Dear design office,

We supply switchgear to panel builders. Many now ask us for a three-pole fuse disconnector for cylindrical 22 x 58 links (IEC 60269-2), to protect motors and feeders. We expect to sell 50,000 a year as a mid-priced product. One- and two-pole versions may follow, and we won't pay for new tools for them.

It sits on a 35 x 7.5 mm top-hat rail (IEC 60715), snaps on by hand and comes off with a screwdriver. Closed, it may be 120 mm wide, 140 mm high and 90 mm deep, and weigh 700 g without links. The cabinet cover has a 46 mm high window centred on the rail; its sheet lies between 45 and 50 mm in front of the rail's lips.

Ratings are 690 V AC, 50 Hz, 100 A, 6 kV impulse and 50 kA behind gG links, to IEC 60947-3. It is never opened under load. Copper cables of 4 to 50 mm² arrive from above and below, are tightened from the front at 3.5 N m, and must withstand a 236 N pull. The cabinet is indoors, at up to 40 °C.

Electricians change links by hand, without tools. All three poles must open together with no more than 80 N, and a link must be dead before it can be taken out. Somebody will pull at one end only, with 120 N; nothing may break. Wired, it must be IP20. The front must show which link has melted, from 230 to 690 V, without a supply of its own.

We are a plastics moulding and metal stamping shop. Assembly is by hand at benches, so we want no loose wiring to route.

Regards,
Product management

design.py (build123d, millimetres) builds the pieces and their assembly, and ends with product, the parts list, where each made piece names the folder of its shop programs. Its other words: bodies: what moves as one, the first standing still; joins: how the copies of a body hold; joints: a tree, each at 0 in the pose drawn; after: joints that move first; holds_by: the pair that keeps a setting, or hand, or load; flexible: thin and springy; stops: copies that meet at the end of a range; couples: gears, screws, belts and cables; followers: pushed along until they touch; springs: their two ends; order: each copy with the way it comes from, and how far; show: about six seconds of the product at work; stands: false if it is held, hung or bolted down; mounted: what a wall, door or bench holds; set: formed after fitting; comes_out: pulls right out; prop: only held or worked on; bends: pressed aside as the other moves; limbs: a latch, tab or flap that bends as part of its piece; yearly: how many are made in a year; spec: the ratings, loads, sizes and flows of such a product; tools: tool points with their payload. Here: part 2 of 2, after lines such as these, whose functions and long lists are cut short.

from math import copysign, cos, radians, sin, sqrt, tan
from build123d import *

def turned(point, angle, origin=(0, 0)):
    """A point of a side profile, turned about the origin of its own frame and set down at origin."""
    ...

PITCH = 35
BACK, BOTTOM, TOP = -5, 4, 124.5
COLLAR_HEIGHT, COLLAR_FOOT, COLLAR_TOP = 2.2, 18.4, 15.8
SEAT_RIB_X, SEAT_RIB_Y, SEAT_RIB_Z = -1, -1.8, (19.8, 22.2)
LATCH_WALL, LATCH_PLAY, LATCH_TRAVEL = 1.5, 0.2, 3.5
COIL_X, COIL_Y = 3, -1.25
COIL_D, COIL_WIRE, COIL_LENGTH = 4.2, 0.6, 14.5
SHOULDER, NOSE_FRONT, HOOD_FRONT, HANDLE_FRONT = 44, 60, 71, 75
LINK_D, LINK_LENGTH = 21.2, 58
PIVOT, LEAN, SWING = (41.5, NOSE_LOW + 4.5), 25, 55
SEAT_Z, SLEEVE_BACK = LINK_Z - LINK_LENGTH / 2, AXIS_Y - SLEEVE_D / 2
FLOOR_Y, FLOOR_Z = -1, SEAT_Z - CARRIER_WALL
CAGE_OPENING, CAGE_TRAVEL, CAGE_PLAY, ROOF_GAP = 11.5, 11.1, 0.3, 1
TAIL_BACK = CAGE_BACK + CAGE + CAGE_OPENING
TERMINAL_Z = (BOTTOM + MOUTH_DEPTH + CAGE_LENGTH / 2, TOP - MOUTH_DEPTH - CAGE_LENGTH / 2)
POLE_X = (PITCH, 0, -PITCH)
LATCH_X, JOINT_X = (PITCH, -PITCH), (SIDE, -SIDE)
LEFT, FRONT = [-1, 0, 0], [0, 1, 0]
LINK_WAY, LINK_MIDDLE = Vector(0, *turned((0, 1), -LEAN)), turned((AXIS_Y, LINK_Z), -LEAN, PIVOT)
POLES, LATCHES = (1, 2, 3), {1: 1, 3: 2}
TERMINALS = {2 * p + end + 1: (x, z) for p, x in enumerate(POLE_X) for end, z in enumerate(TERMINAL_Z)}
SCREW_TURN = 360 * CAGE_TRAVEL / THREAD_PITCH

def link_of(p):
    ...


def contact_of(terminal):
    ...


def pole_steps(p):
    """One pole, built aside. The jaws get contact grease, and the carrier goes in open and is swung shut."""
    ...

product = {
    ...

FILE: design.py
    "stops": [
        *[{"joint": "open", "at": at, "between": ["Carrier-1", "Shell-1"]} for at in (0, SWING)],
        *[{"joint": f"change {p}", "at": 0, "between": [f"Fuse cap-{2 * p - 1}", f"Carrier-{p}"]} for p in POLES],
        *[{"joint": f"release {n}", "at": at, "between": [f"Rail latch-{n}", f"Shell-{p}"]} for p, n in LATCHES.items() for at in (0, LATCH_TRAVEL)],
        *[{"joint": f"clamp {t}", "at": 0, "between": [f"Terminal cage-{t}", f"Shell-{(t + 1) // 2}"]} for t in TERMINALS],
        *[{"joint": f"clamp {t}", "at": CAGE_TRAVEL, "between": [f"Terminal cage-{t}", contact_of(t)]} for t in TERMINALS],
    ],
    "limbs": [{"name": f"detent {p}", "of": f"Carrier-{p}", "box": [[-5, SLEEVE_BACK - 1, -38], [5, -7, FLOOR_Z - 0.2]],
               "at": [x, *turned((SLEEVE_BACK + 2.9, FLOOR_Z - 0.2), -LEAN, PIVOT)], "axis": [1, 0, 0], "range": [0, 4]}
              for p, x in zip(POLES, POLE_X)],
    "followers": [{"joint": f"detent {p}", "between": [f"detent {p}", f"Shell-{p}"], "toward": -1} for p in POLES],
    # Each leaf with the cap that it rests on; the short one also rides over the rest of a passing link
    "bends": [[f"{leaf} contact leaf-{p}", cap] for p in POLES for leaf, cap in zip(("Long", "Short"), link_of(p)[1:])],
    "springs": [{"copy": f"Latch spring-{n}", "from": ["case", [x + COIL_X, COIL_Y, SEAT_RIB_Z[1]]],
                 "to": [f"latch {n}", [x + COIL_X, COIL_Y, SEAT_RIB_Z[1] + COIL_LENGTH]]} for n, x in enumerate(LATCH_X, 1)],
    "order": [
        *pole_steps(1),
        *[step for j in (1, 2) for step in (
            {"put": [f"Joining pin-{2 * j - 1}", f"Joining pin-{2 * j}", f"Tie pin-{j}"], "from": LEFT, "travel": 20},
            {"group": f"pole {j + 1}", "steps": pole_steps(j + 1)},
            {"put": [f"@pole {j + 1}"], "from": LEFT, "travel": 20})],
    ],
    "show": [
        {"move": {"release 1": LATCH_TRAVEL, "release 2": LATCH_TRAVEL}, "seconds": 0.6},
        {"move": {"release 1": 0, "release 2": 0}, "seconds": 0.3},
        {"move": {f"tighten {t}": SCREW_TURN / 2 for t in TERMINALS}, "seconds": 1},
        {"light": True, "seconds": 0.7},
        {"light": False, "move": {"open": SWING}, "seconds": 1},
        {"move": {f"change {p}": LINK_LENGTH for p in POLES}, "seconds": 0.9},
        {"move": {f"change {p}": 0 for p in POLES}, "seconds": 0.9},
        {"move": {"open": 0}, "seconds": 1},
    ],
    "stands": False,
    "mounted": [f"Shell-{p}" for p in POLES],
    "spec": {
        "size": [3 * PITCH, HANDLE_FRONT - BACK, TOP + COLLAR_HEIGHT],
        "grams": 592,
        "volts": 690, "amps": 100, "hz": 50, "ka": 50, "bil_kv": 6, "watts_lost": 38, "cooling": "AN",
        "ip": 20,  # wired; shut or open, with or without links
        "mates": [["Shell-1", "DIN foot"], ["Shell-3", "DIN foot"], ["Shell-2", "cover window 46"], ["Terminal cage-1", "cable to 50 mm2"],
                  *[[f"Upper contact-{p}", "holder 22x58", [x, *LINK_MIDDLE], LINK_WAY] for p, x in zip(POLES, POLE_X)]],
        "work": [{"drive": "tighten 1", "by": "hand", "out": "clamp 1", "travel": CAGE_TRAVEL}],
        "loads": [{"joint": "tighten 1", "newton_metres": 3.5}, {"joint": "open", "newtons": 120},
                  {"on": "Terminal cage-1", "newtons": 236, "way": [0, 0, -1], "at": [PITCH, TAIL_BACK, TERMINAL_Z[0]]}],
        "swap": {"pull": [0, *turned((0, 1), -LEAN - SWING)], "grip": "Fuse link-1", "release": "open", "live": False, "tools": False},
    },
}
